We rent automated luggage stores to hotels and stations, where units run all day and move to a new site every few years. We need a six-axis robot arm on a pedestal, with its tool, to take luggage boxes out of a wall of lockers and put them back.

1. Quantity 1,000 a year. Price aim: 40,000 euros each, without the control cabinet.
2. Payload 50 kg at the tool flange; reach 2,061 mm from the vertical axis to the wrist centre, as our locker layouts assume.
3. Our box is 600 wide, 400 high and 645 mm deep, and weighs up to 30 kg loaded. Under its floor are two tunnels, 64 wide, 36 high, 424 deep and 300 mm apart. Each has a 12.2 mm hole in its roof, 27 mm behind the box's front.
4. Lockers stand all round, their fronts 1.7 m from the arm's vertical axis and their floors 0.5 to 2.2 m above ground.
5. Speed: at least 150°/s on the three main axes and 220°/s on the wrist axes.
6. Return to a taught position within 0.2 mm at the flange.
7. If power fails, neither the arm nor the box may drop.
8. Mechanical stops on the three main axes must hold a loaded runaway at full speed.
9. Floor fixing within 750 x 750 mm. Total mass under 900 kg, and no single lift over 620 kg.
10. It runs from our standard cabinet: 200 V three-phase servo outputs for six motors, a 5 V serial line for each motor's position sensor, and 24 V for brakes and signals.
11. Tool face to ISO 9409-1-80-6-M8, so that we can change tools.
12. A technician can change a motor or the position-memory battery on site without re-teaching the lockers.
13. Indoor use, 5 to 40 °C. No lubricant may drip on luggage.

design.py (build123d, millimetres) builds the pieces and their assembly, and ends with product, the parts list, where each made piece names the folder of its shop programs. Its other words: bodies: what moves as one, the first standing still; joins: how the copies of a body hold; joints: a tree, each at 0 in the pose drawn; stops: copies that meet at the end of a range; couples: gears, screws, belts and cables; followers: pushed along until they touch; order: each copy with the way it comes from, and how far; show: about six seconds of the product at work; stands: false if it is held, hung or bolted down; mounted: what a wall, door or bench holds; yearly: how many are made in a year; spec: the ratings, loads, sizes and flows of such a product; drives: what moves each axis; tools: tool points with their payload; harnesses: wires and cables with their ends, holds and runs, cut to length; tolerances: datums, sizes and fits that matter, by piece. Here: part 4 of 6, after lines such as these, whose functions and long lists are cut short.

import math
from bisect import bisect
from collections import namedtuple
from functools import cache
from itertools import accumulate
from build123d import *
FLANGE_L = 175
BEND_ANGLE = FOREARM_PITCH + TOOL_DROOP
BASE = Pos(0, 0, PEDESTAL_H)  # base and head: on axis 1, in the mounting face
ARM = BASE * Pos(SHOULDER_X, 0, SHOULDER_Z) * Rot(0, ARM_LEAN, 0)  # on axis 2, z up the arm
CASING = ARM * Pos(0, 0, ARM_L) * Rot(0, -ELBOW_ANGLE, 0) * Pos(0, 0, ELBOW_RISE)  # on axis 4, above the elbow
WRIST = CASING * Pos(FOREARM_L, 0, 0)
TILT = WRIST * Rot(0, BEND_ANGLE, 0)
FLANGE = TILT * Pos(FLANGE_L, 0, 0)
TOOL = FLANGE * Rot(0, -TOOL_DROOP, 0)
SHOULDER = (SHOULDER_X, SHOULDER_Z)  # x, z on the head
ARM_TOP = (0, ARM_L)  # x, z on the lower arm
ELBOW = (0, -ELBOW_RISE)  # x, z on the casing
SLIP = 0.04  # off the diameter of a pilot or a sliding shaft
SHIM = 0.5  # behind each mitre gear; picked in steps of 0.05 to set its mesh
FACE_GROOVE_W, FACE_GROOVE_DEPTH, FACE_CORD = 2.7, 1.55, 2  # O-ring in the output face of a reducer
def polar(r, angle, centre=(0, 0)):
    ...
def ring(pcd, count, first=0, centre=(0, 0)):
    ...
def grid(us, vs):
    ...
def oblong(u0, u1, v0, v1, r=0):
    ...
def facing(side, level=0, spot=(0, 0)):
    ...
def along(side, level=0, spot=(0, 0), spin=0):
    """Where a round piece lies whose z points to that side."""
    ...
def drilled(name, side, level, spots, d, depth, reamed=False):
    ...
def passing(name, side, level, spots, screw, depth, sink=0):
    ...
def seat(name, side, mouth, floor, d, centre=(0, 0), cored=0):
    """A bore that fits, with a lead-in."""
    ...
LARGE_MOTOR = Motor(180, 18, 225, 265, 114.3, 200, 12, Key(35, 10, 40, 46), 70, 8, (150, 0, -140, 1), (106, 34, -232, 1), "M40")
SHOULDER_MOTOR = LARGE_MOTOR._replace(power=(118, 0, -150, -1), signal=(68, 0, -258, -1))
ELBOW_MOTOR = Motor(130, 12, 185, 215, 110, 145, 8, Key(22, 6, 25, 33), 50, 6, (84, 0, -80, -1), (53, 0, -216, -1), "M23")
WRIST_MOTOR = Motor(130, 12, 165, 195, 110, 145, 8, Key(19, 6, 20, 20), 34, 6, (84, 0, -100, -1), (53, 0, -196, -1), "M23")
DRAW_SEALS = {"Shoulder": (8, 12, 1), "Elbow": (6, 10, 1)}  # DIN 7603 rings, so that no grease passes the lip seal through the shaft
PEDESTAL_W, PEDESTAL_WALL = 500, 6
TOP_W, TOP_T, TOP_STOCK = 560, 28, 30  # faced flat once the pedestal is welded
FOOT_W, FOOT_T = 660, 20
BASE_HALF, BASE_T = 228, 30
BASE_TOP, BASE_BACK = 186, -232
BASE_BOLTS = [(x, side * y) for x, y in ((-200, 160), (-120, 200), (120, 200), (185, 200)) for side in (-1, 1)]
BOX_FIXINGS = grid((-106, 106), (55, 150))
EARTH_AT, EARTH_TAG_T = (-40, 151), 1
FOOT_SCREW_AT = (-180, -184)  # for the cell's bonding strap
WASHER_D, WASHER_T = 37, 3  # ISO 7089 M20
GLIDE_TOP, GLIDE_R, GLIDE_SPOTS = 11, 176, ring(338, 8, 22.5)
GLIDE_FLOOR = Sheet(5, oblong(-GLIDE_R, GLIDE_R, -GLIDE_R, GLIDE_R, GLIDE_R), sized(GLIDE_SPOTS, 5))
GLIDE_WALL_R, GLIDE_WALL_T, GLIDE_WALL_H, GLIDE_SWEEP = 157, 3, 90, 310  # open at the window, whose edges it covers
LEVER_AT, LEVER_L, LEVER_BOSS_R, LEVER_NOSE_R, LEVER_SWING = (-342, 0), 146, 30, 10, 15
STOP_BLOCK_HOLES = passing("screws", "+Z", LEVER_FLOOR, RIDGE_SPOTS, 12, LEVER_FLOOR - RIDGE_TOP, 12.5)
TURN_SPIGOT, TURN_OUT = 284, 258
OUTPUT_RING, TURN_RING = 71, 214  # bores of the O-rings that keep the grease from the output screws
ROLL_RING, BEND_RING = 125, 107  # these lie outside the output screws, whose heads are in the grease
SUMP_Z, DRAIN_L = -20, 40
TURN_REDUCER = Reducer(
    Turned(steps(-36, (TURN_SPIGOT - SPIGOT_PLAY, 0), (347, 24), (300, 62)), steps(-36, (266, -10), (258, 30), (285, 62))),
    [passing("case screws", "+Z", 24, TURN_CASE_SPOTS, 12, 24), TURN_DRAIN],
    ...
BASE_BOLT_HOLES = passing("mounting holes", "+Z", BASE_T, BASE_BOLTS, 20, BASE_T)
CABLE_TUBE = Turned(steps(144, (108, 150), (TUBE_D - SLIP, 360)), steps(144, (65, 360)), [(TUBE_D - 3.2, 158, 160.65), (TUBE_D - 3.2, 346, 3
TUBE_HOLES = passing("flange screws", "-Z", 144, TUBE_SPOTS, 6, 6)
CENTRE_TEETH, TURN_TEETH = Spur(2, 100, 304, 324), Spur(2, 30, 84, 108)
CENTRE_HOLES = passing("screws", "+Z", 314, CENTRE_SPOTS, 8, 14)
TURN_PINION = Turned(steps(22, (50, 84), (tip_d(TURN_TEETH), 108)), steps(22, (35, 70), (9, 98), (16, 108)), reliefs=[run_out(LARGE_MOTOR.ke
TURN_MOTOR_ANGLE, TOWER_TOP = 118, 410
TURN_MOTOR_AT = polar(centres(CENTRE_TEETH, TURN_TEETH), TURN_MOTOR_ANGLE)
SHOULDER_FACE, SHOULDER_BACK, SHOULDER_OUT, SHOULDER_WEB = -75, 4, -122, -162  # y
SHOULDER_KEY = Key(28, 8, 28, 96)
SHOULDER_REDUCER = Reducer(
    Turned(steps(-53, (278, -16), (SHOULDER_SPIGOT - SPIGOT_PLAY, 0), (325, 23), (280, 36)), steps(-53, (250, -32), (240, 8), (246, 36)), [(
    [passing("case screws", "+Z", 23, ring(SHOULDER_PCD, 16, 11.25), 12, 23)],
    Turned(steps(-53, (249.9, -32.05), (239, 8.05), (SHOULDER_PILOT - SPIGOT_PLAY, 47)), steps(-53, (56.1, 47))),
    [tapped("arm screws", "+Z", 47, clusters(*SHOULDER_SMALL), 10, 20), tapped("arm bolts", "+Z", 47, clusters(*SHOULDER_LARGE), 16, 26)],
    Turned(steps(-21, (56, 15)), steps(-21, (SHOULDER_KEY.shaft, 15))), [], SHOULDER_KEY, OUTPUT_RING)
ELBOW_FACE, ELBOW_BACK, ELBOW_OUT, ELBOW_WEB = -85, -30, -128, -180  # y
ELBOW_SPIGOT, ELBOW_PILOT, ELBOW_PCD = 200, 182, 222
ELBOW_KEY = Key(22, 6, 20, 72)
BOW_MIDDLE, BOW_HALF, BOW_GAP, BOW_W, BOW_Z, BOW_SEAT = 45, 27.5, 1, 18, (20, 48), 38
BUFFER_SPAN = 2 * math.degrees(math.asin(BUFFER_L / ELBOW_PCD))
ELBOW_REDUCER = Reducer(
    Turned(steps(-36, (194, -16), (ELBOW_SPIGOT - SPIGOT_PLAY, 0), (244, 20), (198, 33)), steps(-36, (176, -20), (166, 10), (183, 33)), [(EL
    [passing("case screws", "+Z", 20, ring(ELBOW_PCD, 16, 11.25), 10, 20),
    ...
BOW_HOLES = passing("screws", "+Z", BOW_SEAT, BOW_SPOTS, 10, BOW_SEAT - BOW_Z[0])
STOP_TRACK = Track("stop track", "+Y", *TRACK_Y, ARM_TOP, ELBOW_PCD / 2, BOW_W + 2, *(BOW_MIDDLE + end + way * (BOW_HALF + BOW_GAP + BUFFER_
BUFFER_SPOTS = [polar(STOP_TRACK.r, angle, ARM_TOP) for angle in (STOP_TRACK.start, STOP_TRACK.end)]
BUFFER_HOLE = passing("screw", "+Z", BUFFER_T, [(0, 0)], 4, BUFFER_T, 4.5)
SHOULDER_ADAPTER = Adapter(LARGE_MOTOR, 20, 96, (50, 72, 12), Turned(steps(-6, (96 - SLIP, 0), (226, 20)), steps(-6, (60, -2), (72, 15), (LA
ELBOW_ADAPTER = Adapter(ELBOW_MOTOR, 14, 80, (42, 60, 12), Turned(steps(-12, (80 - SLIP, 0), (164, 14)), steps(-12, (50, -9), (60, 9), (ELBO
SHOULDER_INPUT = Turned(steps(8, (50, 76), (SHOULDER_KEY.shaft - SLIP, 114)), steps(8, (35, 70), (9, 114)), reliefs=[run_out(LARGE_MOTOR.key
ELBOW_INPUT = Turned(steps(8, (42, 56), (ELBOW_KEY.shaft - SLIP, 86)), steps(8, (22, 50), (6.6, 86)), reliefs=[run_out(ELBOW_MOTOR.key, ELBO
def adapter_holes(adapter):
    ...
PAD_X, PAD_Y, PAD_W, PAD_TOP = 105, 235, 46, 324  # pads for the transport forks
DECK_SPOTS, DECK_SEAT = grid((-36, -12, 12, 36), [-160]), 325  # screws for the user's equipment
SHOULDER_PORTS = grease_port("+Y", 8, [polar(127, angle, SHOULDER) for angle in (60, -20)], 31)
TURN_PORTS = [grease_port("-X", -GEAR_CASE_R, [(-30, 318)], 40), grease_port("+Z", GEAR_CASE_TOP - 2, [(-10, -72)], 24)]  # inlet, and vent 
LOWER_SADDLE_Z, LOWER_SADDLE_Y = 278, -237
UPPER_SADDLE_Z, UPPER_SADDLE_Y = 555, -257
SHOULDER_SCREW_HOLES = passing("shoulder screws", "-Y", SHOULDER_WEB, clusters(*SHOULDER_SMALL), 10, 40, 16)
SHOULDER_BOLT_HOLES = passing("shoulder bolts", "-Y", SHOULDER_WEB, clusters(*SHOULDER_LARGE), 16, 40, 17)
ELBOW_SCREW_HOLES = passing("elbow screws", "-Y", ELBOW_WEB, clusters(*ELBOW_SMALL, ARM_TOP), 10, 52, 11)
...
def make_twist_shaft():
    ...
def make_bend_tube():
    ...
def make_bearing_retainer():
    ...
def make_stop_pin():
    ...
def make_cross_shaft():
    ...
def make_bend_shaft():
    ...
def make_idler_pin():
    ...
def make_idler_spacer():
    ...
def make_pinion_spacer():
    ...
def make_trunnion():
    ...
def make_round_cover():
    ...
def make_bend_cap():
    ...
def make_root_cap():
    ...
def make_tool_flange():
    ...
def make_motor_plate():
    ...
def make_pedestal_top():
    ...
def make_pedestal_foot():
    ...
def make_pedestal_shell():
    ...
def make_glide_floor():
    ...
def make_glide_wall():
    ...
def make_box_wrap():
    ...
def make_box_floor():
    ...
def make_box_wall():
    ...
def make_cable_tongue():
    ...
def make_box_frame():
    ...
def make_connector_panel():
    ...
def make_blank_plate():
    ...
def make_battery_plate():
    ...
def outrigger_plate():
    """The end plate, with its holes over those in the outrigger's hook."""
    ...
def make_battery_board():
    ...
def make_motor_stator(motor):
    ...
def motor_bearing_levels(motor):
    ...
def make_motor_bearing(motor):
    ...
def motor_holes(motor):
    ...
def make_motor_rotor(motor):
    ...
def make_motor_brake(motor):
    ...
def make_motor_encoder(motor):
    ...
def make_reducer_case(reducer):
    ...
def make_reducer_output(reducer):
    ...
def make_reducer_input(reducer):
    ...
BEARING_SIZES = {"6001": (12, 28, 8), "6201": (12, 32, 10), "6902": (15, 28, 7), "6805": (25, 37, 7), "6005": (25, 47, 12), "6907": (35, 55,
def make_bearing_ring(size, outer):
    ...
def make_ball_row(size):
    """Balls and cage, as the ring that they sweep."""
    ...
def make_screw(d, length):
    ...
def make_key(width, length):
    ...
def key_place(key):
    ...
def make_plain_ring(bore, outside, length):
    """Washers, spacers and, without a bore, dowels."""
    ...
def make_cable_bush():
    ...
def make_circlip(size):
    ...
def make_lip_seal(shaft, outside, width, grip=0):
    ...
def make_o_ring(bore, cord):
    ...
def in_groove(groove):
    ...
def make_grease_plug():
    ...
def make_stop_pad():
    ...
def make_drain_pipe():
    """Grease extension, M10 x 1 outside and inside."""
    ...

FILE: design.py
def make_bulkhead_socket(code):
    """Size 16B housing with its insert, guide pins and locking lever."""
    with BuildPart() as socket:
        add([prism("+Z", 0, 4, oblong(-21.5, 21.5, -56.5, 56.5, 4)), prism("+Z", 4, 28, oblong(-20, 20, -45, 45, 4)), prism("+Z", -12, 0, oblong(-17, 17, -40, 40, 2))])
        add([prism("+Z", 8, 26, oblong(side * 20, side * 23, -30, 30)) for side in (-1, 1)])
        add([spun(oblong(0, 2, 28, 38), Pos(*spot)) for spot in code])
        machine(passing("screws", "+Z", 4, HOOD_SCREWS, 4, 4))
    return socket.part


def make_hood(code):
    """Its hood, with a slanted cable gland and the catch that holds it on."""
    with BuildPart() as hood:
        extrude(plan("+X", -21.5, [(-47, 0), (47, 0), (47, 50, 30), (24, 84, 14), (-47, 74, 8)]), 43, (1, 0, 0))
        fillet(hood.edges().filter_by(Plane.YZ).filter_by(lambda edge: edge.center().Z > 1), 4)
        add(spun([(0, -52), (21, -52), (21, -26), (18, -26), (18, -18), (20, -18), (20, 0, 3), (0, 0)], HOOD_GLAND))
        add(HOOD_GLAND * prism("+Z", -16, -3, oblong(-28, 28, -7, 7, 2)))  # the cable clamp and its two screws
        add([HOOD_GLAND * spun(oblong(0, 3.5, -9, 11), along("+Y", 0, (x, -9.5))) for x in (-24, 24)])
        add([prism("+X", side * 21, side * 25, oblong(-7, 7, 0, 66, 3)) for side in (-1, 1)])
        machine(drilled("guide bushes", "-Z", 0, code, 4.2, 11))
    return hood.part


def make_user_socket():
    """Round flanged socket with its cap on."""
    with BuildPart() as socket:
        add(prism("+Z", 0, 3, oblong(-20, 20, -20, 20, 3)))
        revolve(Plane.XZ * outline([(0, -14), (15, -14), (15, 8), (18, 8), (18, 22, 2), (0, 22)]), Axis.Z)
        machine(passing("screws", "+Z", 3, USER_SCREWS, 3, 3))
    return socket.part


def make_air_inlet():
    """Bulkhead union, G 3/8 outside, M20 x 1.5 through the panel."""
    with BuildPart() as union:
        with BuildSketch():
            RegularPolygon(12, 6, major_radius=False)
        extrude(amount=22)
        add(spun(oblong(0, 10, -22, 0)))
        add(spun([(0, -22), (3.5, -22), (3.5, 10), (AIR_THREAD / 2, 10), (AIR_THREAD / 2, 22), (0, 22)]), mode=Mode.SUBTRACT)
    return union.part


def make_air_inlet_nut():
    with BuildPart() as nut:
        with BuildSketch():
            RegularPolygon(12, 6, major_radius=False)
            Circle(10, mode=Mode.SUBTRACT)
        extrude(amount=6)
    return nut.part


def make_battery_pack():
    """A lithium cell in its screw-on holder."""
    with BuildPart() as pack:
        add([prism("+Z", 0, 3, oblong(-6, 6, -33, 33, 3)), prism("+Y", -25, 25, [(-9, 0), (9, 0), (9, 19, 8), (-9, 19, 8)])])
        machine(passing("screws", "+Z", 3, BATTERY_EARS, 3, 3))
    return pack.part


def make_user_outlet():
    """Through-block for the user's wires and air."""
    with BuildPart() as outlet:
        add([prism("+Z", 0, 6, oblong(-29, 29, -25, 25, 4)), prism("+Z", 6, 42, oblong(-15, 15, -25, 25, 3))])
        add([spun(oblong(0, r, -21, 21), along("+X", 0, spot)) for r, spot in ((11, USER_OUTLET_SOCKET), (6, USER_OUTLET_AIR))])
        machine(passing("screws", "+Z", 6, SERVICE_SPOTS, 5, 6))
    return outlet.part


def make_sensor():
    with BuildPart() as sensor:
        add([prism("+Z", 0, 6, oblong(-12, 14, -16, 16, 2)), prism("+Z", 6, 16, oblong(-12, 14, -6, 6, 1))])
        machine(passing("screws", "+Z", 6, SENSOR_EARS, 4, 6))
    return sensor.part


def make_distributor():
    with BuildPart() as box:
        add([prism("+Z", 0, 6, oblong(-6, 6, -122, 122, 3)), prism("+Y", -50, 50, [(-6, 0), (12, 0), (12, 6), (-6, 17)])])
        add([prism("+Z", 0, 26, oblong(-6, 12, side * 46, side * 70)) for side in (-1, 1)])
        add([prism("+Z", 0, 34, oblong(-6, DISTRIBUTOR_FRONT, side * 66, side * DISTRIBUTOR_END, 3)) for side in (-1, 1)])
        machine(passing("screws", "+Z", 6, DISTRIBUTOR_EARS, 4, 6))
    return box.part


def make_slip_ring_stator():
    """The brush housing with its torque arm and socket."""
    with BuildPart() as stator:
        add(spun(half_section(SLIP_RING_STATOR), along("+X")))
        add(prism("+Z", -12, 12, STATOR_ARM))
        add(prism("+X", 110, 136, [(TORQUE_FLAT, -10), (TORQUE_FLAT, -32), (131, -32, 6), (131, -10, 2)]))
        add(prism("+Y", TORQUE_FLAT, TORQUE_FLAT + 4, [(136, -10), (136, -32), (146, -10)]))
        add(spun(oblong(0, 11, -8, 0), STATOR_SOCKET))
        machine(STATOR_HOLES)
    return stator.part


def make_slip_ring_rotor():
    with BuildPart() as rotor:
        add(spun(half_section(SLIP_RING_ROTOR), along("+X")))
        add(prism("+X", SLIP_RING_GAP + 2, FLANGE_L, ROTOR_LUG))
        machine(ROTOR_THREADS)
    return rotor.part


def lock_plunger(play=0, stroke=0):
    """The bolt with its collar, shot; with play and stroke, the room that it moves in."""
    r, collar = BOLT_D / 2 + play, -LOCK_L / 2
    return spun([(0, collar - 8 - stroke), (r + 2, collar - 8 - stroke), (r + 2, collar), (r, collar), (r, BOLT_STROKE - 3), (r - 1.5, BOLT_STROKE), (0, BOLT_STROKE)], along("+X", 0, (0, BOLT_H)))


def make_lock_case():
    with BuildPart() as case:
        extrude(plan("+Z", 0, oblong(-LOCK_L, 0, -LOCK_W / 2, LOCK_W / 2, 2)), LOCK_H, (0, 0, 1))
        add(lock_plunger(SLIP, BOLT_STROKE), mode=Mode.SUBTRACT)
        machine(LOCK_THREADS)
    return case.part


def make_lock_bolt():
    with BuildPart() as bolt:
        add(lock_plunger())
    return bolt.part


def make_clip_band():
    """A P-clip's steel band, closed: the cable runs along y and the screw is on +x."""
    r, bend, leg, end = CLIP_H - CLIP_T / 2, 1.5 + CLIP_T / 2, CLIP_FOOT - CLIP_T / 2, CLIP_SCREW + CLIP_W / 2
    fall = math.degrees(math.asin((CLIP_H - leg - bend) / (r + bend)))
    knee = polar(r + bend, fall)[0]
    with BuildPart() as band:
        with BuildLine(Plane.XZ) as path:
            Line((end, CLIP_T / 2), (0, CLIP_T / 2))
            CenterArc((0, CLIP_H), r, -90, -270 - fall)
            CenterArc((knee, leg + bend), bend, 180 - fall, 90 + fall)
            Line((knee, leg), (end, leg))
        with BuildSketch(facing("-X", end, (0, CLIP_T / 2))):
            Rectangle(CLIP_W, CLIP_T)
        sweep(path=path.line)
        with Locations((CLIP_SCREW, 0)):
            Cylinder(3.2, 10, mode=Mode.SUBTRACT)
        fillet(band.edges().filter_by(Axis.Z).group_by(Axis.X)[-1], 0.4 * CLIP_W)
    return band.part

def make_clip_liner():
    """The rubber channel that grips the band's edges."""
    with BuildPart() as liner:
        with BuildSketch(Plane.YZ) as channel:
            with Locations((0, (CLIP_T + CLIP_LINER - 0.8) / 2)):
                Rectangle(CLIP_W + 2.4, CLIP_T + CLIP_LINER + 0.8)
            with Locations((0, CLIP_T / 2)):
                Rectangle(CLIP_W + 0.1, CLIP_T + 0.1, mode=Mode.SUBTRACT)
            with Locations((0, -0.5)):
                Rectangle(CLIP_W - 4, 1.2, mode=Mode.SUBTRACT)
        extrude(amount=7.85)
        revolve(channel.sketch, Axis((0, 0, CLIP_H), (0, 1, 0)), 296)
        split(bisect_by=Plane.XY)
    return liner.part


def make_luggage_box():
    """The drawer that the tool carries: a front, a double floor with a tunnel for each tine, sills, roof and back."""
    inside, half, floor = BOX_FRONT + BOX_SKIN, LUGGAGE_HALF - 10, SOCKET_TOP - SOCKET_H
    with BuildPart() as box:
        add(prism("+X", inside, LUGGAGE_BACK, oblong(-half, half, LUGGAGE_BOTTOM, LUGGAGE_TOP)))
        add(prism("+X", inside, LUGGAGE_BACK - BOX_SKIN, oblong(-half, half, LUGGAGE_SILL, LUGGAGE_TOP - BOX_SKIN)), mode=Mode.SUBTRACT)
        add(prism("+X", LUGGAGE_RAIL, LUGGAGE_BACK - BOX_SKIN, oblong(BOX_SKIN - half, half - BOX_SKIN, LUGGAGE_FLOOR, LUGGAGE_SILL)), mode=Mode.SUBTRACT)
        add(prism("+X", BOX_FRONT, inside, oblong(-LUGGAGE_HALF, LUGGAGE_HALF, LUGGAGE_BOTTOM, LUGGAGE_FRONT_TOP)))
        for y in (-TINE_Y, TINE_Y):
            add(prism("+X", BOX_FRONT, TINE_TIP + 10, oblong(y - SOCKET_W / 2, y + SOCKET_W / 2, floor, SOCKET_TOP)), mode=Mode.SUBTRACT)
            add(prism("+X", BOX_FRONT, inside, [(y - SOCKET_PEAK, SOCKET_TOP), (y + SOCKET_PEAK, SOCKET_TOP), (y, SOCKET_TOP + SOCKET_PEAK, 4)]), mode=Mode.SUBTRACT)
            machine(seat("pin hole", "-Z", SOCKET_TOP, SOCKET_TOP + PIN_H + 2, PIN_D + PIN_PLAY, (PIN_X, y)))
        machine(*(drilled("screw heads", side, way * half, SILL_SCREWS, 7, 1) for side, way in (("-Y", -1), ("+Y", 1))))
    return box.part


def make_suitcase():
    with BuildPart() as case:
        Box(*SUITCASE, align=(Align.CENTER, Align.CENTER, Align.MIN))
        fillet(case.edges(), 28)
        with BuildSketch(*(Plane.XY.offset(z) for z in SUITCASE_ZIPS)):
            RectangleRounded(SUITCASE[0] + 6, SUITCASE[1] + 6, 31)
        extrude(amount=5, both=True)
        add(prism("-Y", 2 - SUITCASE[1] / 2, -8 - SUITCASE[1] / 2, oblong(-140, 140, *SUITCASE_ZIPS, 8)))  # its handle, pushed in
    return case.part


# ---------------------------------------------------------------- where the pieces lie


def meshing(wheel, pinion, direction, wheel_spin=0):
    """The turn that puts a pinion in mesh, if it lies in that direction from its wheel."""
    return direction + 180 + (180 + (direction - wheel_spin) * wheel.teeth) / pinion.teeth


def on_clamp(place, t, clamp, under=False):
    centre, angle = clamp
    return place * Pos(*centre, 0 if under else t) * Rot(0, 0, angle) * Rot(180 * under, 0, 0)


TUBE_SPIN, SHAFT_SPIN = 180 / LARGE_MITRE.teeth, 180 / SMALL_MITRE.teeth
WHEEL_SPINS = {"Roll": 0, "Bend": TUBE_SPIN, "Twist": SHAFT_SPIN}
AT_REDUCER = {"Turn": BASE * Pos(0, 0, BASE_TOP), "Shoulder": BASE * along("-Y", SHOULDER_FACE, SHOULDER), "Elbow": CASING * along("-Y", ELBOW_FACE, ELBOW),
              "Roll": CASING * along("+X", ROLL_FACE), "Bend": WRIST * along("+Y", NEAR_FACE), "Twist": TILT * along("+X", TWIST_FACE)}
AT_OUTPUT = AT_REDUCER | {"Shoulder": ARM * along("-Y", SHOULDER_FACE), "Elbow": ARM * along("-Y", ELBOW_FACE, ARM_TOP), "Bend": TILT * along("+Y", NEAR_FACE)}
AT_SHOULDER_ADAPTER, AT_ELBOW_ADAPTER = BASE * along("+Y", SHOULDER_BACK, SHOULDER), CASING * along("+Y", ELBOW_BACK, ELBOW)
AT_MOTOR = {"Turn": BASE * along("-Z", TOWER_TOP, TURN_MOTOR_AT, -TURN_MOTOR_ANGLE),
            "Shoulder": BASE * along("-Y", SHOULDER_BACK + SHOULDER_ADAPTER.t, SHOULDER, -90),
            "Elbow": CASING * along("-Y", ELBOW_BACK + ELBOW_ADAPTER.t, ELBOW, 180),
            **{name: CASING * along("+X", MOTOR_FACE, MOTOR_SPOTS[name], spin) for name, spin in MOTOR_SPINS.items()}}
AT_ROTOR = AT_MOTOR | {"Turn": BASE * along("-Z", TOWER_TOP, TURN_MOTOR_AT, -meshing(CENTRE_TEETH, TURN_TEETH, TURN_MOTOR_ANGLE))} | {
    name: CASING * along("+X", MOTOR_FACE, MOTOR_SPOTS[name], meshing(WHEEL_TEETH[name], PINION_TEETH[name], angle, WHEEL_SPINS[name])) for name, angle in MOTOR_ANGLES.items()}
AT_DRAW_SEAL = {axis: AT_ROTOR[axis] * Pos(0, 0, shaft.outside[-1][1]) for axis, shaft in (("Shoulder", SHOULDER_INPUT), ("Elbow", ELBOW_INPUT))}
AT_ROLL, AT_TUBE, AT_SHAFT = (CASING * along("+X", spin=spin) for spin in WHEEL_SPINS.values())
AT_BEND_PINION, AT_TWIST_PINION = (place * Pos(0, 0, APEX) * Rot(180, 0, 0) for place in (AT_TUBE, AT_SHAFT))
AT_ROOT, AT_IDLER, AT_AXIS_5 = (WRIST * along("+Y", 0, spot) for spot in (ROOT, IDLER, (0, 0)))
AT_IDLERS = [AT_IDLER * Rot(0, 0, 180 / CHEEK_TEETH.teeth) * place for place in (Pos(0, 0, TWIST_PLANE), Pos(0, 0, BEND_PLANE + CHEEK_TEETH.end) * Rot(180, 0, 0))]
AT_SLEEVES = (AT_ROOT, AT_AXIS_5)
AT_NEAR, AT_ROOT_CAP = WRIST * along("-Y"), WRIST * along("-Y", 0, ROOT)
AT_AXIS_6, AT_FLANGE_PINION = TILT * along("+X"), TILT * along("+X", spin=SHAFT_SPIN + BEND_ANGLE)
AT_BOX = BASE * along("+X")  # x, y of a plate are the box's y, z
AT_PANEL, AT_LIDS = AT_BOX * Pos(0, 0, PANEL_FACE), AT_BOX * Pos(0, 0, PANEL_FACE - BATTERY_PLATE.t)
AT_SOCKETS = [AT_PANEL * Pos(*spot) * Rot(0, 180, 0) for spot in HOOD_SPOTS]
AT_HOODS = [place * Pos(0, 0, 28) for place in AT_SOCKETS]
AT_USER_INLET, AT_AIR_INLET = (AT_PANEL * Pos(*spot) * Rot(0, 180, 0) for spot in (USER_INLET, AIR_INLET))
AT_HEAD_BRACKET, AT_OUTLET_GUARD, AT_TOP_RAIL = BASE * Pos(0, 0, PAD_TOP), BASE * Pos(0, 0, PAD_TOP), CASING * Pos(0, 0, CASING_TOP)
AT_LEAD_RAIL = BASE * along("-Y", PAD_Y + LEAD_RAIL.t)
AT_LOWER_SADDLE, AT_UPPER_SADDLE = ARM * along("-Y", LOWER_SADDLE_Y, (0, LOWER_SADDLE_Z)), ARM * along("-Y", UPPER_SADDLE_Y, (0, UPPER_SADDLE_Z))
AT_OUTRIGGER, AT_TOP_GUARD = CASING * along("-Y", CASING_SIDE), CASING * along("-Y", TOP_GUARD_Y)
AT_OUTRIGGER_PLATE = AT_OUTRIGGER * Pos(0, 0, flap_place(OUTRIGGER, 0, 0, 0).position.Z)
AT_USER_OUTLET = CASING * Pos(*SERVICE_AT, CASING_TOP)
AT_CLAMPS = [on_clamp(AT_OUTLET_GUARD * flap_place(OUTLET_GUARD, 0, 0), OUTLET_GUARD.t, OUTLET_CLAMP), on_clamp(AT_HEAD_BRACKET * flap_place(HEAD_BRACKET, 0, 0), HEAD_BRACKET.t, HEAD_CLAMP),
             on_clamp(AT_LOWER_SADDLE * flap_place(LOWER_SADDLE, 0, 0), LOWER_SADDLE.t, LOWER_CLAMP), on_clamp(AT_UPPER_SADDLE * flap_place(UPPER_SADDLE, 0, 0), UPPER_SADDLE.t, UPPER_CLAMP),
             on_clamp(AT_OUTRIGGER_PLATE, 0, OUTRIGGER_CLAMP, True), on_clamp(AT_TOP_RAIL, TOP_RAIL.t, ((RAIL_CLAMP_X, RAIL_Y), 0))]
AT_SENSORS = [TOOL * Pos(SENSOR_X, y, TRAY_TOP) for y in (-SENSOR_Y, SENSOR_Y)]
AT_DISTRIBUTOR = TOOL * Pos(*DISTRIBUTOR_AT, TRAY_TOP)
AT_LOCKS = [TOOL * Pos(LOCK_X, y, TRAY_TOP) for y in (-LOCK_Y, LOCK_Y)]
AT_COVERS = [TOOL * Pos(0, y - row, CHEEK_TOP) for y, row in zip((-CHEEK_Y, CHEEK_Y), COVER_ROWS)]
AT_CLIP = AT_TOP_RAIL * flap_place(TOP_RAIL, 0) * Pos(*RAIL_CLIP, TOP_RAIL.t)
AT_LEVER, AT_ELBOW_STOP = BASE * Pos(*LEVER_AT) * Rot(0, 0, 180), AT_REDUCER["Elbow"] * Rot(0, 0, BOW_MIDDLE)
AT_BUFFERS = [ARM * along("+Y", STOP_TRACK.floor, spot, way * (90 - BUFFER_SPAN / 2) - angle) for spot, angle, way in zip(BUFFER_SPOTS, (STOP_TRACK.start, STOP_TRACK.end), (1, -1))]
AT_STOP_PIN = ARM * along("+Y", 0, STOP_AT)
AT_DRAIN = AT_REDUCER["Turn"] * along("+Y", TURN_SPIGOT / 2, (0, SUMP_Z))
AT_GLIDE_FLOOR = BASE * Pos(0, 0, GLIDE_TOP - GLIDE_FLOOR.t)
AT_BUSHES = [BASE * along(side, z) for side, (_, z) in zip(("-Z", "+Z"), CABLE_TUBE.inside)]
RINGED_OUTPUTS = {"Shoulder": SHOULDER_REDUCER, "Elbow": ELBOW_REDUCER}


def on_output(axis, reducer):
    """The middle of the O-ring in a reducer's output face."""
    return AT_OUTPUT[axis] * Pos(0, 0, reducer.output.outside[-1][1] - FACE_GROOVE_DEPTH + FACE_CORD / 2)


def heads(place, holes):
    """Where the screws of a hole pattern bear."""
    return [place * Plane(spot, z_dir=holes.out).location * Pos(0, 0, -holes.sink) for spot in holes.spots]


def heads_on(place, side, level, spots):
    return [place * along(side, level, spot) for spot in spots]


def heads_through(place, sheet):
    return heads_on(place, "+Z", sheet.t, sheet.holes)


PAINTED, BLACK, ZINC = "#e9e9e6 paint", "blackened steel", "zinc steel"
# All screws go in with medium thread locker; covers, caps, adapters and motor flanges of a grease room are laid in liquid gasket
Screws = namedtuple("Screws", "d length finish into places")
SCREWS = {
    "Base bolt": Screws(20, 60, BLACK, "Pedestal top-1", heads_on(BASE, "+Z", BASE_T + WASHER_T, BASE_BOLTS)),
    "Turn case screw": Screws(12, 45, PAINTED, "Base-1", heads(AT_REDUCER["Turn"], TURN_REDUCER.case_holes[0])),
    "Head screw": Screws(12, 130, BLACK, "Turning head-1", heads(AT_REDUCER["Turn"], TURN_REDUCER.output_holes[0])),
    "Centre gear screw": Screws(8, 25, BLACK, "Centre gear-1", heads(BASE, CENTRE_HOLES)),
    "Cable tube screw": Screws(6, 16, BLACK, "Cable tube-1", heads(BASE, TUBE_HOLES)),
    "Turn motor screw": Screws(12, 35, BLACK, "Turning head-1", heads(AT_MOTOR["Turn"], motor_holes(LARGE_MOTOR))),
    "Turn draw screw": Screws(8, 45, BLACK, "Turn pinion-1", [AT_ROTOR["Turn"] * Pos(0, 0, TURN_PINION.inside[-2][1])]),
    "Shoulder case screw": Screws(12, 55, PAINTED, "Turning head-1", heads(AT_REDUCER["Shoulder"], SHOULDER_REDUCER.case_holes[0])),
    "Shoulder adapter screw": Screws(6, 25, BLACK, "Turning head-1", heads(AT_SHOULDER_ADAPTER, adapter_holes(SHOULDER_ADAPTER)[0])),
    "Shoulder motor screw": Screws(12, 50, BLACK, "Turning head-1", heads(AT_MOTOR["Shoulder"], motor_holes(LARGE_MOTOR))),
    "Shoulder draw screw": Screws(8, 60, BLACK, "Shoulder input shaft-1", [AT_DRAW_SEAL["Shoulder"] * Pos(0, 0, DRAW_SEALS["Shoulder"][2])]),
    "Shoulder hub screw": Screws(10, 40, PAINTED, "Lower arm-1", heads(ARM, SHOULDER_SCREW_HOLES)),
    "Shoulder hub bolt": Screws(16, 45, PAINTED, "Lower arm-1", heads(ARM, SHOULDER_BOLT_HOLES)),
    "Elbow hub screw": Screws(10, 55, PAINTED, "Lower arm-1", heads(ARM, ELBOW_SCREW_HOLES)),
    "Elbow hub bolt": Screws(12, 55, PAINTED, "Lower arm-1", heads(ARM, ELBOW_BOLT_HOLES)),
    "Elbow case screw": Screws(10, 40, PAINTED, "Elbow casing-1", heads_on(AT_ELBOW_STOP, "+Z", BOW_Z[0], ring(ELBOW_PCD, 16, 11.25)[1:-1])),
    "Elbow stop screw": Screws(10, 60, BLACK, "Elbow casing-1", heads(AT_ELBOW_STOP, BOW_HOLES)),
    "Buffer screw": Screws(4, 16, BLACK, "Lower arm-1", [head for place in AT_BUFFERS for head in heads(place, BUFFER_HOLE)]),
    "Stop pin screw": Screws(10, 40, BLACK, "Lower arm-1", heads(ARM, STOP_PIN_HOLE)),
    "Glide screw": Screws(4, 12, ZINC, "Base-1", heads_on(AT_GLIDE_FLOOR, "-Z", 0, GLIDE_SPOTS)),
    "Elbow adapter screw": Screws(6, 16, BLACK, "Elbow casing-1", heads(AT_ELBOW_ADAPTER, adapter_holes(ELBOW_ADAPTER)[0])),
    "Elbow motor screw": Screws(8, 35, BLACK, "Elbow casing-1", heads(AT_MOTOR["Elbow"], motor_holes(ELBOW_MOTOR))),
    "Elbow draw screw": Screws(6, 50, BLACK, "Elbow input shaft-1", [AT_DRAW_SEAL["Elbow"] * Pos(0, 0, DRAW_SEALS["Elbow"][2])]),
    "Motor plate screw": Screws(6, 35, BLACK, "Elbow casing-1", heads(CASING, PLATE_HOLES)),
    **{f"{name} motor screw": Screws(8, 25, BLACK, "Motor plate-1", heads(AT_MOTOR[name], motor_holes(WRIST_MOTOR))) for name in MOTOR_ANGLES},
    **{f"{name} draw screw": Screws(6, 20, BLACK, f"{name} motor pinion-1", [AT_ROTOR[name] * Pos(0, 0, PINION_WEB)]) for name in MOTOR_ANGLES},
    "Roll case screw": Screws(8, 60, PAINTED, "Elbow casing-1", heads(AT_REDUCER["Roll"], ROLL_REDUCER.case_holes[0])),
    "Forearm screw": Screws(8, 120, BLACK, "Forearm-1", heads(AT_REDUCER["Roll"], ROLL_REDUCER.output_holes[0])),
    "Roll wheel screw": Screws(5, 20, BLACK, "Roll wheel-1", heads(AT_ROLL, ROLL_WHEEL_HOLES)),
    "Wrist screw": Screws(8, 30, PAINTED, "Wrist housing-1", heads_on(CASING, "-X", FOREARM_END - FOREARM_FLANGE_T, WRIST_JOINT_SPOTS)),
    "Root cap screw": Screws(4, 10, ZINC, "Wrist housing-1", heads(AT_ROOT_CAP, ROOT_CAP_HOLES)),
    "Trunnion screw": Screws(4, 8, BLACK, "Wrist housing-1", [head for place in AT_SLEEVES for head in heads(place, TRUNNION_HOLES)]),
    "Gear cover screw": Screws(5, 16, ZINC, "Wrist housing-1", heads(WRIST, GEAR_COVER_HOLES)),
    "Tilting body screw": Screws(8, 65, BLACK, "Tilting body-1", heads(AT_OUTPUT["Bend"], BEND_REDUCER.output_holes[0])),
    "Round cover screw": Screws(8, 40, ZINC, "Wrist housing-1", heads(AT_NEAR, ROUND_COVER_HOLES[0])),
    "Bend cap screw": Screws(4, 8, ZINC, "Round cover-1", heads(AT_NEAR, BEND_CAP_HOLES)),
    "Twist case screw": Screws(5, 25, ZINC, "Tilting body-1", heads(AT_REDUCER["Twist"], TWIST_REDUCER.case_holes[0])),
    "Tool flange screw": Screws(6, 20, BLACK, "Tool flange-1", heads(AT_AXIS_6, TOOL_FLANGE_HOLES[0])),
    "Tool screw": Screws(8, 20, BLACK, "Tool flange-1", heads(FLANGE, ADAPTER_HOLES)),
    "Gusset screw": Screws(6, 25, BLACK, "Gusset-1", heads(FLANGE, ADAPTER_GUSSET_HOLES)),
    "Tray screw": Screws(6, 16, BLACK, "Tool tray-1", heads(TOOL, TRAY_HOLES)),
    "Tine screw": Screws(8, 20, BLACK, "Tool tray-1", heads(TOOL, TRAY_TINE_HOLES)),
    "Sensor screw": Screws(4, 16, BLACK, "Tool tray-1", heads_on(TOOL, "+Z", TRAY_TOP + 6, SENSOR_FIXINGS + DISTRIBUTOR_FIXINGS)),
    "Lock screw": Screws(3, 16, BLACK, "Tool tray-1", heads(TOOL, TRAY_LOCK_HOLES)),
    "Cover top screw": Screws(4, 8, ZINC, "Tool cheek-1", heads_on(TOOL, "+Z", CHEEK_TOP + COVER_T, grid([COVER_SCREW_X], (-CHEEK_Y, CHEEK_Y)))),
    "Cover back screw": Screws(4, 8, ZINC, "Tool cheek-1", heads_on(TOOL, "-X", CHEEK_X[0] - COVER_T, grid((-CHEEK_Y, CHEEK_Y), [COVER_SCREW_Z]))),
    "Rail clip screw": Screws(6, 10, ZINC, "Top rail-1", [AT_CLIP * Pos(CLIP_SCREW, 0, CLIP_FOOT)]),
    "Torque arm screw": Screws(4, 12, ZINC, "Tilting body-1", heads(TILT, STATOR_HOLES)),
    "Slip ring screw": Screws(3, 20, BLACK, "Tool adapter-1", heads(FLANGE, ADAPTER_ROTOR_HOLES)),
    "Box screw": Screws(8, 16, ZINC, "Base-1", heads_on(AT_BOX, "-Z", BASE_BACK - BOX_WALL.t, BOX_FIXINGS)),
    "Earth screw": Screws(6, 16, ZINC, "Base-1", heads_on(AT_BOX, "-Z", BASE_BACK - BOX_WALL.t - EARTH_TAG_T, [EARTH_AT])),
    "Foot screw": Screws(6, 12, ZINC, "Base-1", heads_on(BASE, "+Z", BASE_T + 2, [FOOT_SCREW_AT])),
    "Panel screw": Screws(5, 10, BLACK, "Box frame-1", heads_on(AT_PANEL, "-Z", 0, PANEL_SPOTS)),
    "Bulkhead screw": Screws(4, 8, ZINC, "Connector panel-1", heads_on(AT_PANEL, "-Z", -4, HOOD_FIXINGS)),
    "User socket screw": Screws(3, 6, ZINC, "Connector panel-1", heads_on(AT_PANEL, "-Z", -3, USER_FIXINGS)),
    "Lid screw": Screws(4, 8, BLACK, "Connector panel-1", heads_on(AT_LIDS, "-Z", 0, BATTERY_PLATE_SPOTS + BLANK_SPOTS)),
    "Board screw": Screws(3, 12, ZINC, "Battery plate-1", heads_on(AT_PANEL, "+Z", BOARD_RISE + BOARD_T, BOARD_FIXINGS)),
    "Battery screw": Screws(3, 6, ZINC, "Battery plate-1", heads_on(AT_PANEL, "+Z", 3, BATTERY_FIXINGS)),
    "Stop block screw": Screws(12, 40, PAINTED, "Base-1", heads(BASE, STOP_BLOCK_HOLES)),
    "Deck screw": Screws(12, 20, PAINTED, "Turning head-1", heads_on(BASE, "+Z", DECK_SEAT, DECK_SPOTS)),
    "Head bracket screw": Screws(8, 16, BLACK, "Turning head-1", heads_through(AT_HEAD_BRACKET, HEAD_BRACKET) + heads_through(AT_OUTLET_GUARD, OUTLET_GUARD)),

    "Lead rail screw": Screws(12, 20, BLACK, "Turning head-1", heads_on(AT_LEAD_RAIL, "-Z", 0, LEAD_RAIL.holes)),
    "Saddle screw": Screws(6, 16, ZINC, "Lower arm-1", heads_through(AT_LOWER_SADDLE, LOWER_SADDLE) + heads_through(AT_UPPER_SADDLE, UPPER_SADDLE)),
    "Outrigger screw": Screws(8, 14, BLACK, "Elbow casing-1", heads_through(AT_OUTRIGGER, OUTRIGGER)),
    "Outrigger web screw": Screws(6, 8, ZINC, "Outrigger-1", heads_on(AT_OUTRIGGER * flap_place(OUTRIGGER, 0), "+Z", BRACKET_T, [OUTRIGGER_SPARE])),
    "Outrigger plate screw": Screws(5, 10, ZINC, "Outrigger-1", heads_through(AT_OUTRIGGER_PLATE, outrigger_plate())),
    "Top guard screw": Screws(6, 12, BLACK, "Elbow casing-1", heads_through(AT_TOP_GUARD, TOP_GUARD)),
    "Guard roof screw": Screws(5, 8, ZINC, "Top guard-1", heads_on(AT_TOP_GUARD * flap_place(TOP_GUARD, 0, 0, 0), "+Z", GUARD_T, GUARD_SPARES)),
    "Top rail screw": Screws(6, 14, BLACK, "Elbow casing-1", heads_through(AT_TOP_RAIL, TOP_RAIL)),
    "User outlet screw": Screws(5, 14, ZINC, "Elbow casing-1", heads_on(AT_USER_OUTLET, "+Z", 6, SERVICE_SPOTS))}
CLAMP_HOSTS = ["Outlet guard-1", "Head bracket-1", "Lower saddle-1", "Upper saddle-1", "Outrigger plate-1", "Top rail-1"]

BEARINGS = {  # place, what holds the outer ring, what holds the inner ring, the ring that slides in its seat
    "6001": [(AT_ROOT * Pos(0, 0, CROSS_SHAFT.outside[0][1]), "Wrist housing-1", "Cross shaft-1", None), (AT_ROOT * Pos(0, 0, FAR_FACE + 1), "Gear cover-1", "Cross shaft-1", "outer"),
             (AT_AXIS_5 * Pos(0, 0, BEND_SHAFT.outside[0][1]), "Bend cap-1", "Bend shaft-1", "outer"), (AT_AXIS_5 * Pos(0, 0, FAR_FACE + 1), "Gear cover-1", "Bend shaft-1", "outer")],
    "6201": [(place, f"Idler gear-{k}", "Idler pin-1", None) for k, place in enumerate(AT_IDLERS, 1)],
    "6902": [(AT_BEND_PINION * Pos(0, 0, PINION_BACK), "Bend pinion-1", "Twist shaft-1", "inner")],
    "6805": [(AT_SHAFT * Pos(0, 0, TWIST_WHEEL.outside[0][1]), "Motor plate-1", "Twist wheel-1", "outer"), (AT_SHAFT * Pos(0, 0, WHEEL_TEETH["Bend"].start), "Bend wheel-1", "Twist wheel-1", "outer"),
             *((place * Pos(0, 0, z), f"Trunnion-{k}", f"Twist sleeve gear-{k}", slides) for k, place in enumerate(AT_SLEEVES, 1) for z, slides in zip(TRUNNION_BEARINGS, ("outer", None)))],
    "6005": [(AT_AXIS_6 * Pos(0, 0, z), "Tilting body-1", "Flange pinion-1", "outer") for z in (PINION_SPACER.outside[0][1] - 12, PINION_SPACER.outside[1][1])],
    "6907": [(AT_TUBE * Pos(0, 0, WHEEL_TEETH["Roll"].start), "Roll wheel-1", "Bend wheel-1", "outer"), (AT_BEND_PINION * Pos(0, 0, PINION_BEARING), "Forearm-1", "Bend pinion-1", None)],
    "16009": [(AT_AXIS_5 * Pos(0, 0, SUPPORT_Y), "Tilting body-1", "Trunnion-2", "inner")]}
KEYS = {  # place of the shaft, key, shaft
    (4, 10): [*((AT_ROOT, key, "Cross shaft-1") for key in CROSS_KEYS), (AT_AXIS_5, BEND_KEYS[1], "Bend shaft-1")],
    (4, 25): [(AT_TUBE, key, "Bend tube-1") for key in TUBE_KEYS],
    (5, 12): [(place, SLEEVE_KEY, f"Twist sleeve gear-{k}") for k, place in enumerate(AT_SLEEVES, 1)],
    (5, 20): [(AT_SHAFT, SHAFT_KEYS[1], "Twist shaft-1")],
    (5, 25): [(AT_SHAFT, SHAFT_KEYS[0], "Twist shaft-1"), (AT_AXIS_5, BEND_KEYS[0], "Bend shaft-1"), (AT_FLANGE_PINION, FLANGE_KEY, "Flange pinion-1")],
    (6, 20): [(AT_ROTOR["Elbow"], ELBOW_KEY, "Elbow input shaft-1")],
    (8, 28): [(AT_ROTOR["Shoulder"], SHOULDER_KEY, "Shoulder input shaft-1")]}
SHIMS = {  # bore, outside: place, shape and name of the mitre gear that it backs
    (12, 18): [(AT_ROOT_CAP, BEND_MITRE, "Bend mitre gear-1")],
    (15, 21): [(AT_TWIST_PINION, TWIST_PINION, "Twist pinion-1")],
    (25, 30): [*((place, TWIST_SLEEVE, f"Twist sleeve gear-{k}") for k, place in enumerate(AT_SLEEVES, 1)), (AT_AXIS_6, FLANGE_PINION, "Flange pinion-1")],
    (35, 45): [(AT_BEND_PINION, BEND_PINION, "Bend pinion-1")]}
DOWELS = [*((place, "Elbow casing-1") for place in heads_on(CASING, "+X", PLATE_FACE - 8, PLATE_DOWELS)),  # place, what grips it
          (WRIST * along("+X", WRIST_BACK - 6, WRIST_DOWEL), "Wrist housing-1"), (AT_AXIS_6 * Pos(*TWIST_DOWEL, TWIST_OUT - 7), "Tool flange-1"),
          *((place, f"Fork tine-{k}") for k, y in enumerate((-TINE_Y, TINE_Y), 1) for place in heads_on(TOOL, "+Z", TRAY_TOP - 8, grid(TINE_DOWELS, [y])))]
GREASE_PLUGS = [(head, host) for place, host, *ports in (
    (BASE, "Turning head-1", SHOULDER_PORTS, *TURN_PORTS), (ARM, "Lower arm-1", *ARM_PORTS), (CASING, "Elbow casing-1", GEARBOX_PORT, GEARBOX_DRAIN, ELBOW_INLET),
    (WRIST, "Gear cover-1", COVER_PORTS), (WRIST, "Wrist housing-1", *ROOT_PORTS), (TILT, "Tilting body-1", *TILT_PORTS),
    (AT_NEAR, "Bend cap-1", BEND_CAP_PORT), (AT_OUTPUT["Twist"], "Twist reducer output-1", TWIST_PORT)) for port in ports for head in heads(place, port)]
GREASE_PLUGS += [(AT_DRAIN * Pos(0, 0, DRAIN_L), "Drain pipe-1")]


def screws(name):
    return [place * make_screw(SCREWS[name].d, SCREWS[name].length) for place in SCREWS[name].places]


def placed(places, piece):
    return [place * piece for place in places]


def bearing_places(size):
    return [place for place, *_ in BEARINGS[size]]


def motor_bearing_places(motor, *axes):
    return [AT_MOTOR[axis] * Pos(0, 0, z) for axis in axes for z in motor_bearing_levels(motor)]


def keys(*size):
    return [place * key_place(key) * make_key(*size) for place, key, _ in KEYS[size]]


def shims(*size):
    return placed([place * Pos(0, 0, gear.outside[4][1]) for place, gear, _ in SHIMS[size]], make_plain_ring(*size, SHIM))


if __name__ == "__main__":
    assembly = Compound(children=[
        Pos(0, 0, 0) * make_pedestal_foot(),  # Pedestal foot-1
        *placed([Rot(0, 0, angle) * along("-Y", PEDESTAL_W / 2, (0, FOOT_T)) for angle in (0, 180)], make_pedestal_shell()),  # Pedestal shell
        BASE * Pos(0, 0, -TOP_T) * make_pedestal_top(),  # Pedestal top-1
        BASE * make_base(),  # Base-1
        BASE * make_turning_head(),  # Turning head-1
        ARM * make_lower_arm(),  # Lower arm-1
        CASING * make_elbow_casing(),  # Elbow casing-1
        CASING * make_motor_plate(),  # Motor plate-1
        CASING * make_forearm(),  # Forearm-1
        WRIST * make_wrist_housing(),  # Wrist housing-1
        WRIST * make_gear_cover(),  # Gear cover-1
        AT_NEAR * make_round_cover(),  # Round cover-1
        AT_NEAR * make_bend_cap(),  # Bend cap-1
        AT_ROOT_CAP * make_root_cap(),  # Root cap-1
        TILT * make_tilting_body(),  # Tilting body-1
        AT_AXIS_6 * make_tool_flange(),  # Tool flange-1
        BASE * make_cable_tube(),  # Cable tube-1
        BASE * make_centre_gear(),  # Centre gear-1
        AT_ROTOR["Turn"] * make_turn_pinion(),  # Turn pinion-1
        AT_SHOULDER_ADAPTER * make_shoulder_adapter(),  # Shoulder adapter-1
        AT_ROTOR["Shoulder"] * make_shoulder_input_shaft(),  # Shoulder input shaft-1
        AT_ELBOW_ADAPTER * make_elbow_adapter(),  # Elbow adapter-1
        AT_ROTOR["Elbow"] * make_elbow_input_shaft(),  # Elbow input shaft-1
        AT_ROTOR["Roll"] * make_roll_motor_pinion(),  # Roll motor pinion-1
        AT_ROTOR["Bend"] * make_bend_motor_pinion(),  # Bend motor pinion-1
        AT_ROTOR["Twist"] * make_twist_motor_pinion(),  # Twist motor pinion-1
        AT_ROLL * make_roll_wheel(),  # Roll wheel-1
        AT_TUBE * make_bend_wheel(),  # Bend wheel-1
        AT_SHAFT * make_twist_wheel(),  # Twist wheel-1
        AT_TUBE * make_bend_tube(),  # Bend tube-1
        AT_SHAFT * make_twist_shaft(),  # Twist shaft-1
        AT_BEND_PINION * make_bend_pinion(),  # Bend pinion-1
        AT_TWIST_PINION * make_twist_pinion(),  # Twist pinion-1
        AT_ROOT_CAP * make_bend_mitre_gear(),  # Bend mitre gear-1
        AT_ROOT * make_cross_shaft(),  # Cross shaft-1
        AT_AXIS_5 * make_bend_shaft(),  # Bend shaft-1
        AT_IDLER * make_idler_pin(),  # Idler pin-1
        AT_IDLER * make_idler_spacer(),  # Idler spacer-1
        AT_FLANGE_PINION * make_flange_pinion(),  # Flange pinion-1
        AT_AXIS_6 * make_pinion_spacer(),  # Pinion spacer-1
        *placed(AT_SLEEVES, make_trunnion()),  # Trunnion
        *placed(AT_SLEEVES, make_twist_sleeve_gear()),  # Twist sleeve gear
        *placed([place * Pos(0, 0, TWIST_PLANE) for place in AT_SLEEVES], make_twist_gear()),  # Twist gear
        *placed([place * Pos(0, 0, BEND_PLANE) for place in AT_SLEEVES], make_bend_gear()),  # Bend gear
        *placed(AT_IDLERS, make_idler_gear()),  # Idler gear
        *placed([place * Pos(0, 0, TWIST_SLEEVE.grooves[0][1]) for place in AT_SLEEVES], make_circlip(SLEEVE_CLIP)),  # Circlip
        *placed([AT_SHAFT * Pos(0, 0, x) for x in SHAFT_CLIPS_X], make_circlip(SHAFT_CLIP)),  # Shaft circlip
        AT_ROLL * make_bearing_retainer(),  # Bearing retainer-1
        AT_MOTOR["Turn"] * make_motor_stator(LARGE_MOTOR),  # Turn motor stator-1
        AT_ROTOR["Turn"] * make_motor_rotor(LARGE_MOTOR),  # Turn motor rotor-1
        AT_MOTOR["Turn"] * make_motor_brake(LARGE_MOTOR),  # Turn motor brake-1
        AT_MOTOR["Turn"] * make_motor_encoder(LARGE_MOTOR),  # Turn motor encoder-1
        AT_MOTOR["Shoulder"] * make_motor_stator(SHOULDER_MOTOR),  # Shoulder motor stator-1
        AT_ROTOR["Shoulder"] * make_motor_rotor(SHOULDER_MOTOR),  # Shoulder motor rotor-1
        AT_MOTOR["Shoulder"] * make_motor_brake(SHOULDER_MOTOR),  # Shoulder motor brake-1
        AT_MOTOR["Shoulder"] * make_motor_encoder(SHOULDER_MOTOR),  # Shoulder motor encoder-1
        AT_MOTOR["Elbow"] * make_motor_stator(ELBOW_MOTOR),  # Elbow motor stator-1
        AT_ROTOR["Elbow"] * make_motor_rotor(ELBOW_MOTOR),  # Elbow motor rotor-1
        AT_MOTOR["Elbow"] * make_motor_brake(ELBOW_MOTOR),  # Elbow motor brake-1
        AT_MOTOR["Elbow"] * make_motor_encoder(ELBOW_MOTOR),  # Elbow motor encoder-1
        *placed([AT_MOTOR[name] for name in MOTOR_ANGLES], make_motor_stator(WRIST_MOTOR)),  # Wrist motor stator
        *placed([AT_ROTOR[name] for name in MOTOR_ANGLES], make_motor_rotor(WRIST_MOTOR)),  # Wrist motor rotor
        *placed([AT_MOTOR[name] for name in MOTOR_ANGLES], make_motor_brake(WRIST_MOTOR)),  # Wrist motor brake
        *placed([AT_MOTOR[name] for name in MOTOR_ANGLES], make_motor_encoder(WRIST_MOTOR)),  # Wrist motor encoder
        AT_REDUCER["Turn"] * make_reducer_case(TURN_REDUCER),  # Turn reducer case-1
        AT_OUTPUT["Turn"] * make_reducer_output(TURN_REDUCER),  # Turn reducer output-1
        AT_REDUCER["Turn"] * make_reducer_input(TURN_REDUCER),  # Turn reducer input-1
        AT_REDUCER["Shoulder"] * make_reducer_case(SHOULDER_REDUCER),  # Shoulder reducer case-1
        AT_OUTPUT["Shoulder"] * make_reducer_output(SHOULDER_REDUCER),  # Shoulder reducer output-1
        AT_REDUCER["Shoulder"] * Rot(0, 0, -90) * make_reducer_input(SHOULDER_REDUCER),  # Shoulder reducer input-1
        AT_REDUCER["Elbow"] * make_reducer_case(ELBOW_REDUCER),  # Elbow reducer case-1
        AT_OUTPUT["Elbow"] * make_reducer_output(ELBOW_REDUCER),  # Elbow reducer output-1
        AT_REDUCER["Elbow"] * Rot(0, 0, 180) * make_reducer_input(ELBOW_REDUCER),  # Elbow reducer input-1
        AT_REDUCER["Roll"] * make_reducer_case(ROLL_REDUCER),  # Roll reducer case-1
        AT_OUTPUT["Roll"] * make_reducer_output(ROLL_REDUCER),  # Roll reducer output-1
        AT_REDUCER["Roll"] * make_reducer_input(ROLL_REDUCER),  # Roll reducer input-1
        AT_REDUCER["Bend"] * make_reducer_case(BEND_REDUCER),  # Bend reducer case-1
        AT_OUTPUT["Bend"] * make_reducer_output(BEND_REDUCER),  # Bend reducer output-1
        AT_REDUCER["Bend"] * make_reducer_input(BEND_REDUCER),  # Bend reducer input-1
        AT_REDUCER["Twist"] * make_reducer_case(TWIST_REDUCER),  # Twist reducer case-1
        AT_OUTPUT["Twist"] * make_reducer_output(TWIST_REDUCER),  # Twist reducer output-1
        AT_FLANGE_PINION * Pos(0, 0, TWIST_FACE) * make_reducer_input(TWIST_REDUCER),  # Twist reducer input-1
        *placed(bearing_places("6001"), make_bearing_ring(BEARING_SIZES["6001"], True)),  # Bearing 6001 outer ring
        *placed(bearing_places("6001"), make_ball_row(BEARING_SIZES["6001"])),  # Bearing 6001 ball row
        *placed(bearing_places("6001"), make_bearing_ring(BEARING_SIZES["6001"], False)),  # Bearing 6001 inner ring
        *placed(bearing_places("6201"), make_bearing_ring(BEARING_SIZES["6201"], True)),  # Bearing 6201 outer ring
        *placed(bearing_places("6201"), make_ball_row(BEARING_SIZES["6201"])),  # Bearing 6201 ball row
        *placed(bearing_places("6201"), make_bearing_ring(BEARING_SIZES["6201"], False)),  # Bearing 6201 inner ring
        *placed(bearing_places("6902"), make_bearing_ring(BEARING_SIZES["6902"], True)),  # Bearing 6902 outer ring
        *placed(bearing_places("6902"), make_ball_row(BEARING_SIZES["6902"])),  # Bearing 6902 ball row
        *placed(bearing_places("6902"), make_bearing_ring(BEARING_SIZES["6902"], False)),  # Bearing 6902 inner ring
        *placed(bearing_places("6805"), make_bearing_ring(BEARING_SIZES["6805"], True)),  # Bearing 6805 outer ring
        *placed(bearing_places("6805"), make_ball_row(BEARING_SIZES["6805"])),  # Bearing 6805 ball row
        *placed(bearing_places("6805"), make_bearing_ring(BEARING_SIZES["6805"], False)),  # Bearing 6805 inner ring
        *placed(bearing_places("6005"), make_bearing_ring(BEARING_SIZES["6005"], True)),  # Bearing 6005 outer ring
        *placed(bearing_places("6005"), make_ball_row(BEARING_SIZES["6005"])),  # Bearing 6005 ball row
        *placed(bearing_places("6005"), make_bearing_ring(BEARING_SIZES["6005"], False)),  # Bearing 6005 inner ring
        *placed(bearing_places("6907"), make_bearing_ring(BEARING_SIZES["6907"], True)),  # Bearing 6907 outer ring
        *placed(bearing_places("6907"), make_ball_row(BEARING_SIZES["6907"])),  # Bearing 6907 ball row
        *placed(bearing_places("6907"), make_bearing_ring(BEARING_SIZES["6907"], False)),  # Bearing 6907 inner ring
        *placed(bearing_places("16009"), make_bearing_ring(BEARING_SIZES["16009"], True)),  # Bearing 16009 outer ring
        *placed(bearing_places("16009"), make_ball_row(BEARING_SIZES["16009"])),  # Bearing 16009 ball row
        *placed(bearing_places("16009"), make_bearing_ring(BEARING_SIZES["16009"], False)),  # Bearing 16009 inner ring
        *placed(motor_bearing_places(LARGE_MOTOR, "Turn"), make_motor_bearing(LARGE_MOTOR)),  # Turn motor bearing
        *placed(motor_bearing_places(SHOULDER_MOTOR, "Shoulder"), make_motor_bearing(SHOULDER_MOTOR)),  # Shoulder motor bearing
        *placed(motor_bearing_places(ELBOW_MOTOR, "Elbow"), make_motor_bearing(ELBOW_MOTOR)),  # Elbow motor bearing
        *placed(motor_bearing_places(WRIST_MOTOR, *MOTOR_ANGLES), make_motor_bearing(WRIST_MOTOR)),  # Wrist motor bearing
        *keys(4, 10),  # Key 4x10
        *keys(4, 25),  # Key 4x25
        *keys(5, 12),  # Key 5x12
        *keys(5, 20),  # Key 5x20
        *keys(5, 25),  # Key 5x25
        *keys(6, 20),  # Key 6x20
        *keys(8, 28),  # Key 8x28
        *shims(12, 18),  # Shim 12x18
        *shims(15, 21),  # Shim 15x21
        *shims(25, 30),  # Shim 25x30
        *shims(35, 45),  # Shim 35x45
        AT_SHOULDER_ADAPTER * Pos(0, 0, 10) * Rot(180, 0, 0) * make_lip_seal(*SHOULDER_ADAPTER.seal),  # Shoulder lip seal-1
        AT_ELBOW_ADAPTER * Pos(0, 0, 3) * Rot(180, 0, 0) * make_lip_seal(*ELBOW_ADAPTER.seal),  # Elbow lip seal-1
        CASING * along("-X", ROLL_OUT + 8) * make_lip_seal(BEND_TUBE_D, 47, 7),  # Forearm lip seal-1
        CASING * along("+X", APEX - HUB_SEAL_BACK) * make_lip_seal(*HUB_SEAL),  # Pinion lip seal-1
        CASING * along("+X", APEX - SHAFT_SEAL_BACK) * make_lip_seal(*SHAFT_SEAL, SEAL_GRIP),  # Twist shaft lip seal-1
        AT_BEND_PINION * Pos(0, 0, TUBE_END_GROOVE + TUBE_END_RING[1] / 2) * make_o_ring(*TUBE_END_RING),  # Bend tube O-ring-1
        *placed([BASE * in_groove(groove) for groove in CABLE_TUBE.grooves], make_o_ring(CABLE_TUBE.grooves[0][0], 2)),  # Tube O-ring
        AT_REDUCER["Shoulder"] * in_groove(SHOULDER_REDUCER.case.grooves[0]) * make_o_ring(SHOULDER_REDUCER.case.grooves[0][0], 3),  # Shoulder O-ring-1
        AT_REDUCER["Elbow"] * in_groove(ELBOW_REDUCER.case.grooves[0]) * make_o_ring(ELBOW_REDUCER.case.grooves[0][0], 3),  # Elbow O-ring-1
        AT_REDUCER["Roll"] * in_groove(ROLL_REDUCER.case.grooves[0]) * make_o_ring(ROLL_REDUCER.case.grooves[0][0], 2),  # Roll O-ring-1
        on_output("Turn", TURN_REDUCER) * make_o_ring(TURN_RING, FACE_CORD),  # Turn O-ring-1
        *placed([on_output(*output) for output in RINGED_OUTPUTS.items()], make_o_ring(OUTPUT_RING, FACE_CORD)),  # Output O-ring
        on_output("Roll", ROLL_REDUCER) * make_o_ring(ROLL_RING, FACE_CORD),  # Roll output O-ring-1
        on_output("Bend", BEND_REDUCER) * make_o_ring(BEND_RING, FACE_CORD),  # Bend output O-ring-1
        TILT * along("-Y", BARREL_Y[1]) * make_lip_seal(*WRIST_SEAL),  # Wrist lip seal-1

        *placed(AT_BUSHES, make_cable_bush()),  # Cable bush
        *placed([place for place, _ in GREASE_PLUGS], make_grease_plug()),  # Grease plug
        *placed(heads(BASE, BASE_BOLT_HOLES), make_plain_ring(21, WASHER_D, WASHER_T)),  # Base washer
        AT_STOP_PIN * make_stop_pin(),  # Stop pin-1
        AT_STOP_PIN * Pos(0, 0, STOP_PAD_Y[0]) * make_stop_pad(),  # Stop pad-1
        AT_DRAIN * make_drain_pipe(),  # Drain pipe-1
        AT_GLIDE_FLOOR * make_glide_floor(),  # Glide floor-1
        BASE * Pos(0, 0, GLIDE_TOP) * Rot(0, 0, GLIDE_SWEEP / 2 - 90) * make_glide_wall(),  # Glide wall-1
        BASE * Pos(BOX_BACK, 0, BOX_TOP - BOX_T) * make_box_wrap(),  # Box wrap-1
        BASE * Pos(BOX_BACK, 0, BOX_BOTTOM) * make_box_floor(),  # Box floor-1
        AT_BOX * Pos(0, 0, BASE_BACK - BOX_WALL.t) * make_box_wall(),  # Box wall-1
        AT_BOX * Pos(0, 0, BOX_BACK) * make_box_frame(),  # Box frame-1
        BASE * Pos(BASE_BACK, BOX_TIE_Y, BOX_SILL - CABLE_TONGUE.t) * make_cable_tongue(),  # Cable tongue-1
        AT_PANEL * make_connector_panel(),  # Connector panel-1
        AT_LIDS * make_blank_plate(),  # Blank plate-1
        AT_LIDS * make_battery_plate(),  # Battery plate-1
        AT_PANEL * Pos(*BOARD_AT, BOARD_RISE) * make_battery_board(),  # Battery board-1
        AT_PANEL * Pos(*BATTERY_AT) * make_battery_pack(),  # Battery pack-1
        AT_USER_INLET * make_user_socket(),  # User socket-1
        AT_AIR_INLET * make_air_inlet(),  # Air inlet-1
        AT_PANEL * Pos(*AIR_INLET, PANEL_T) * make_air_inlet_nut(),  # Air inlet nut-1
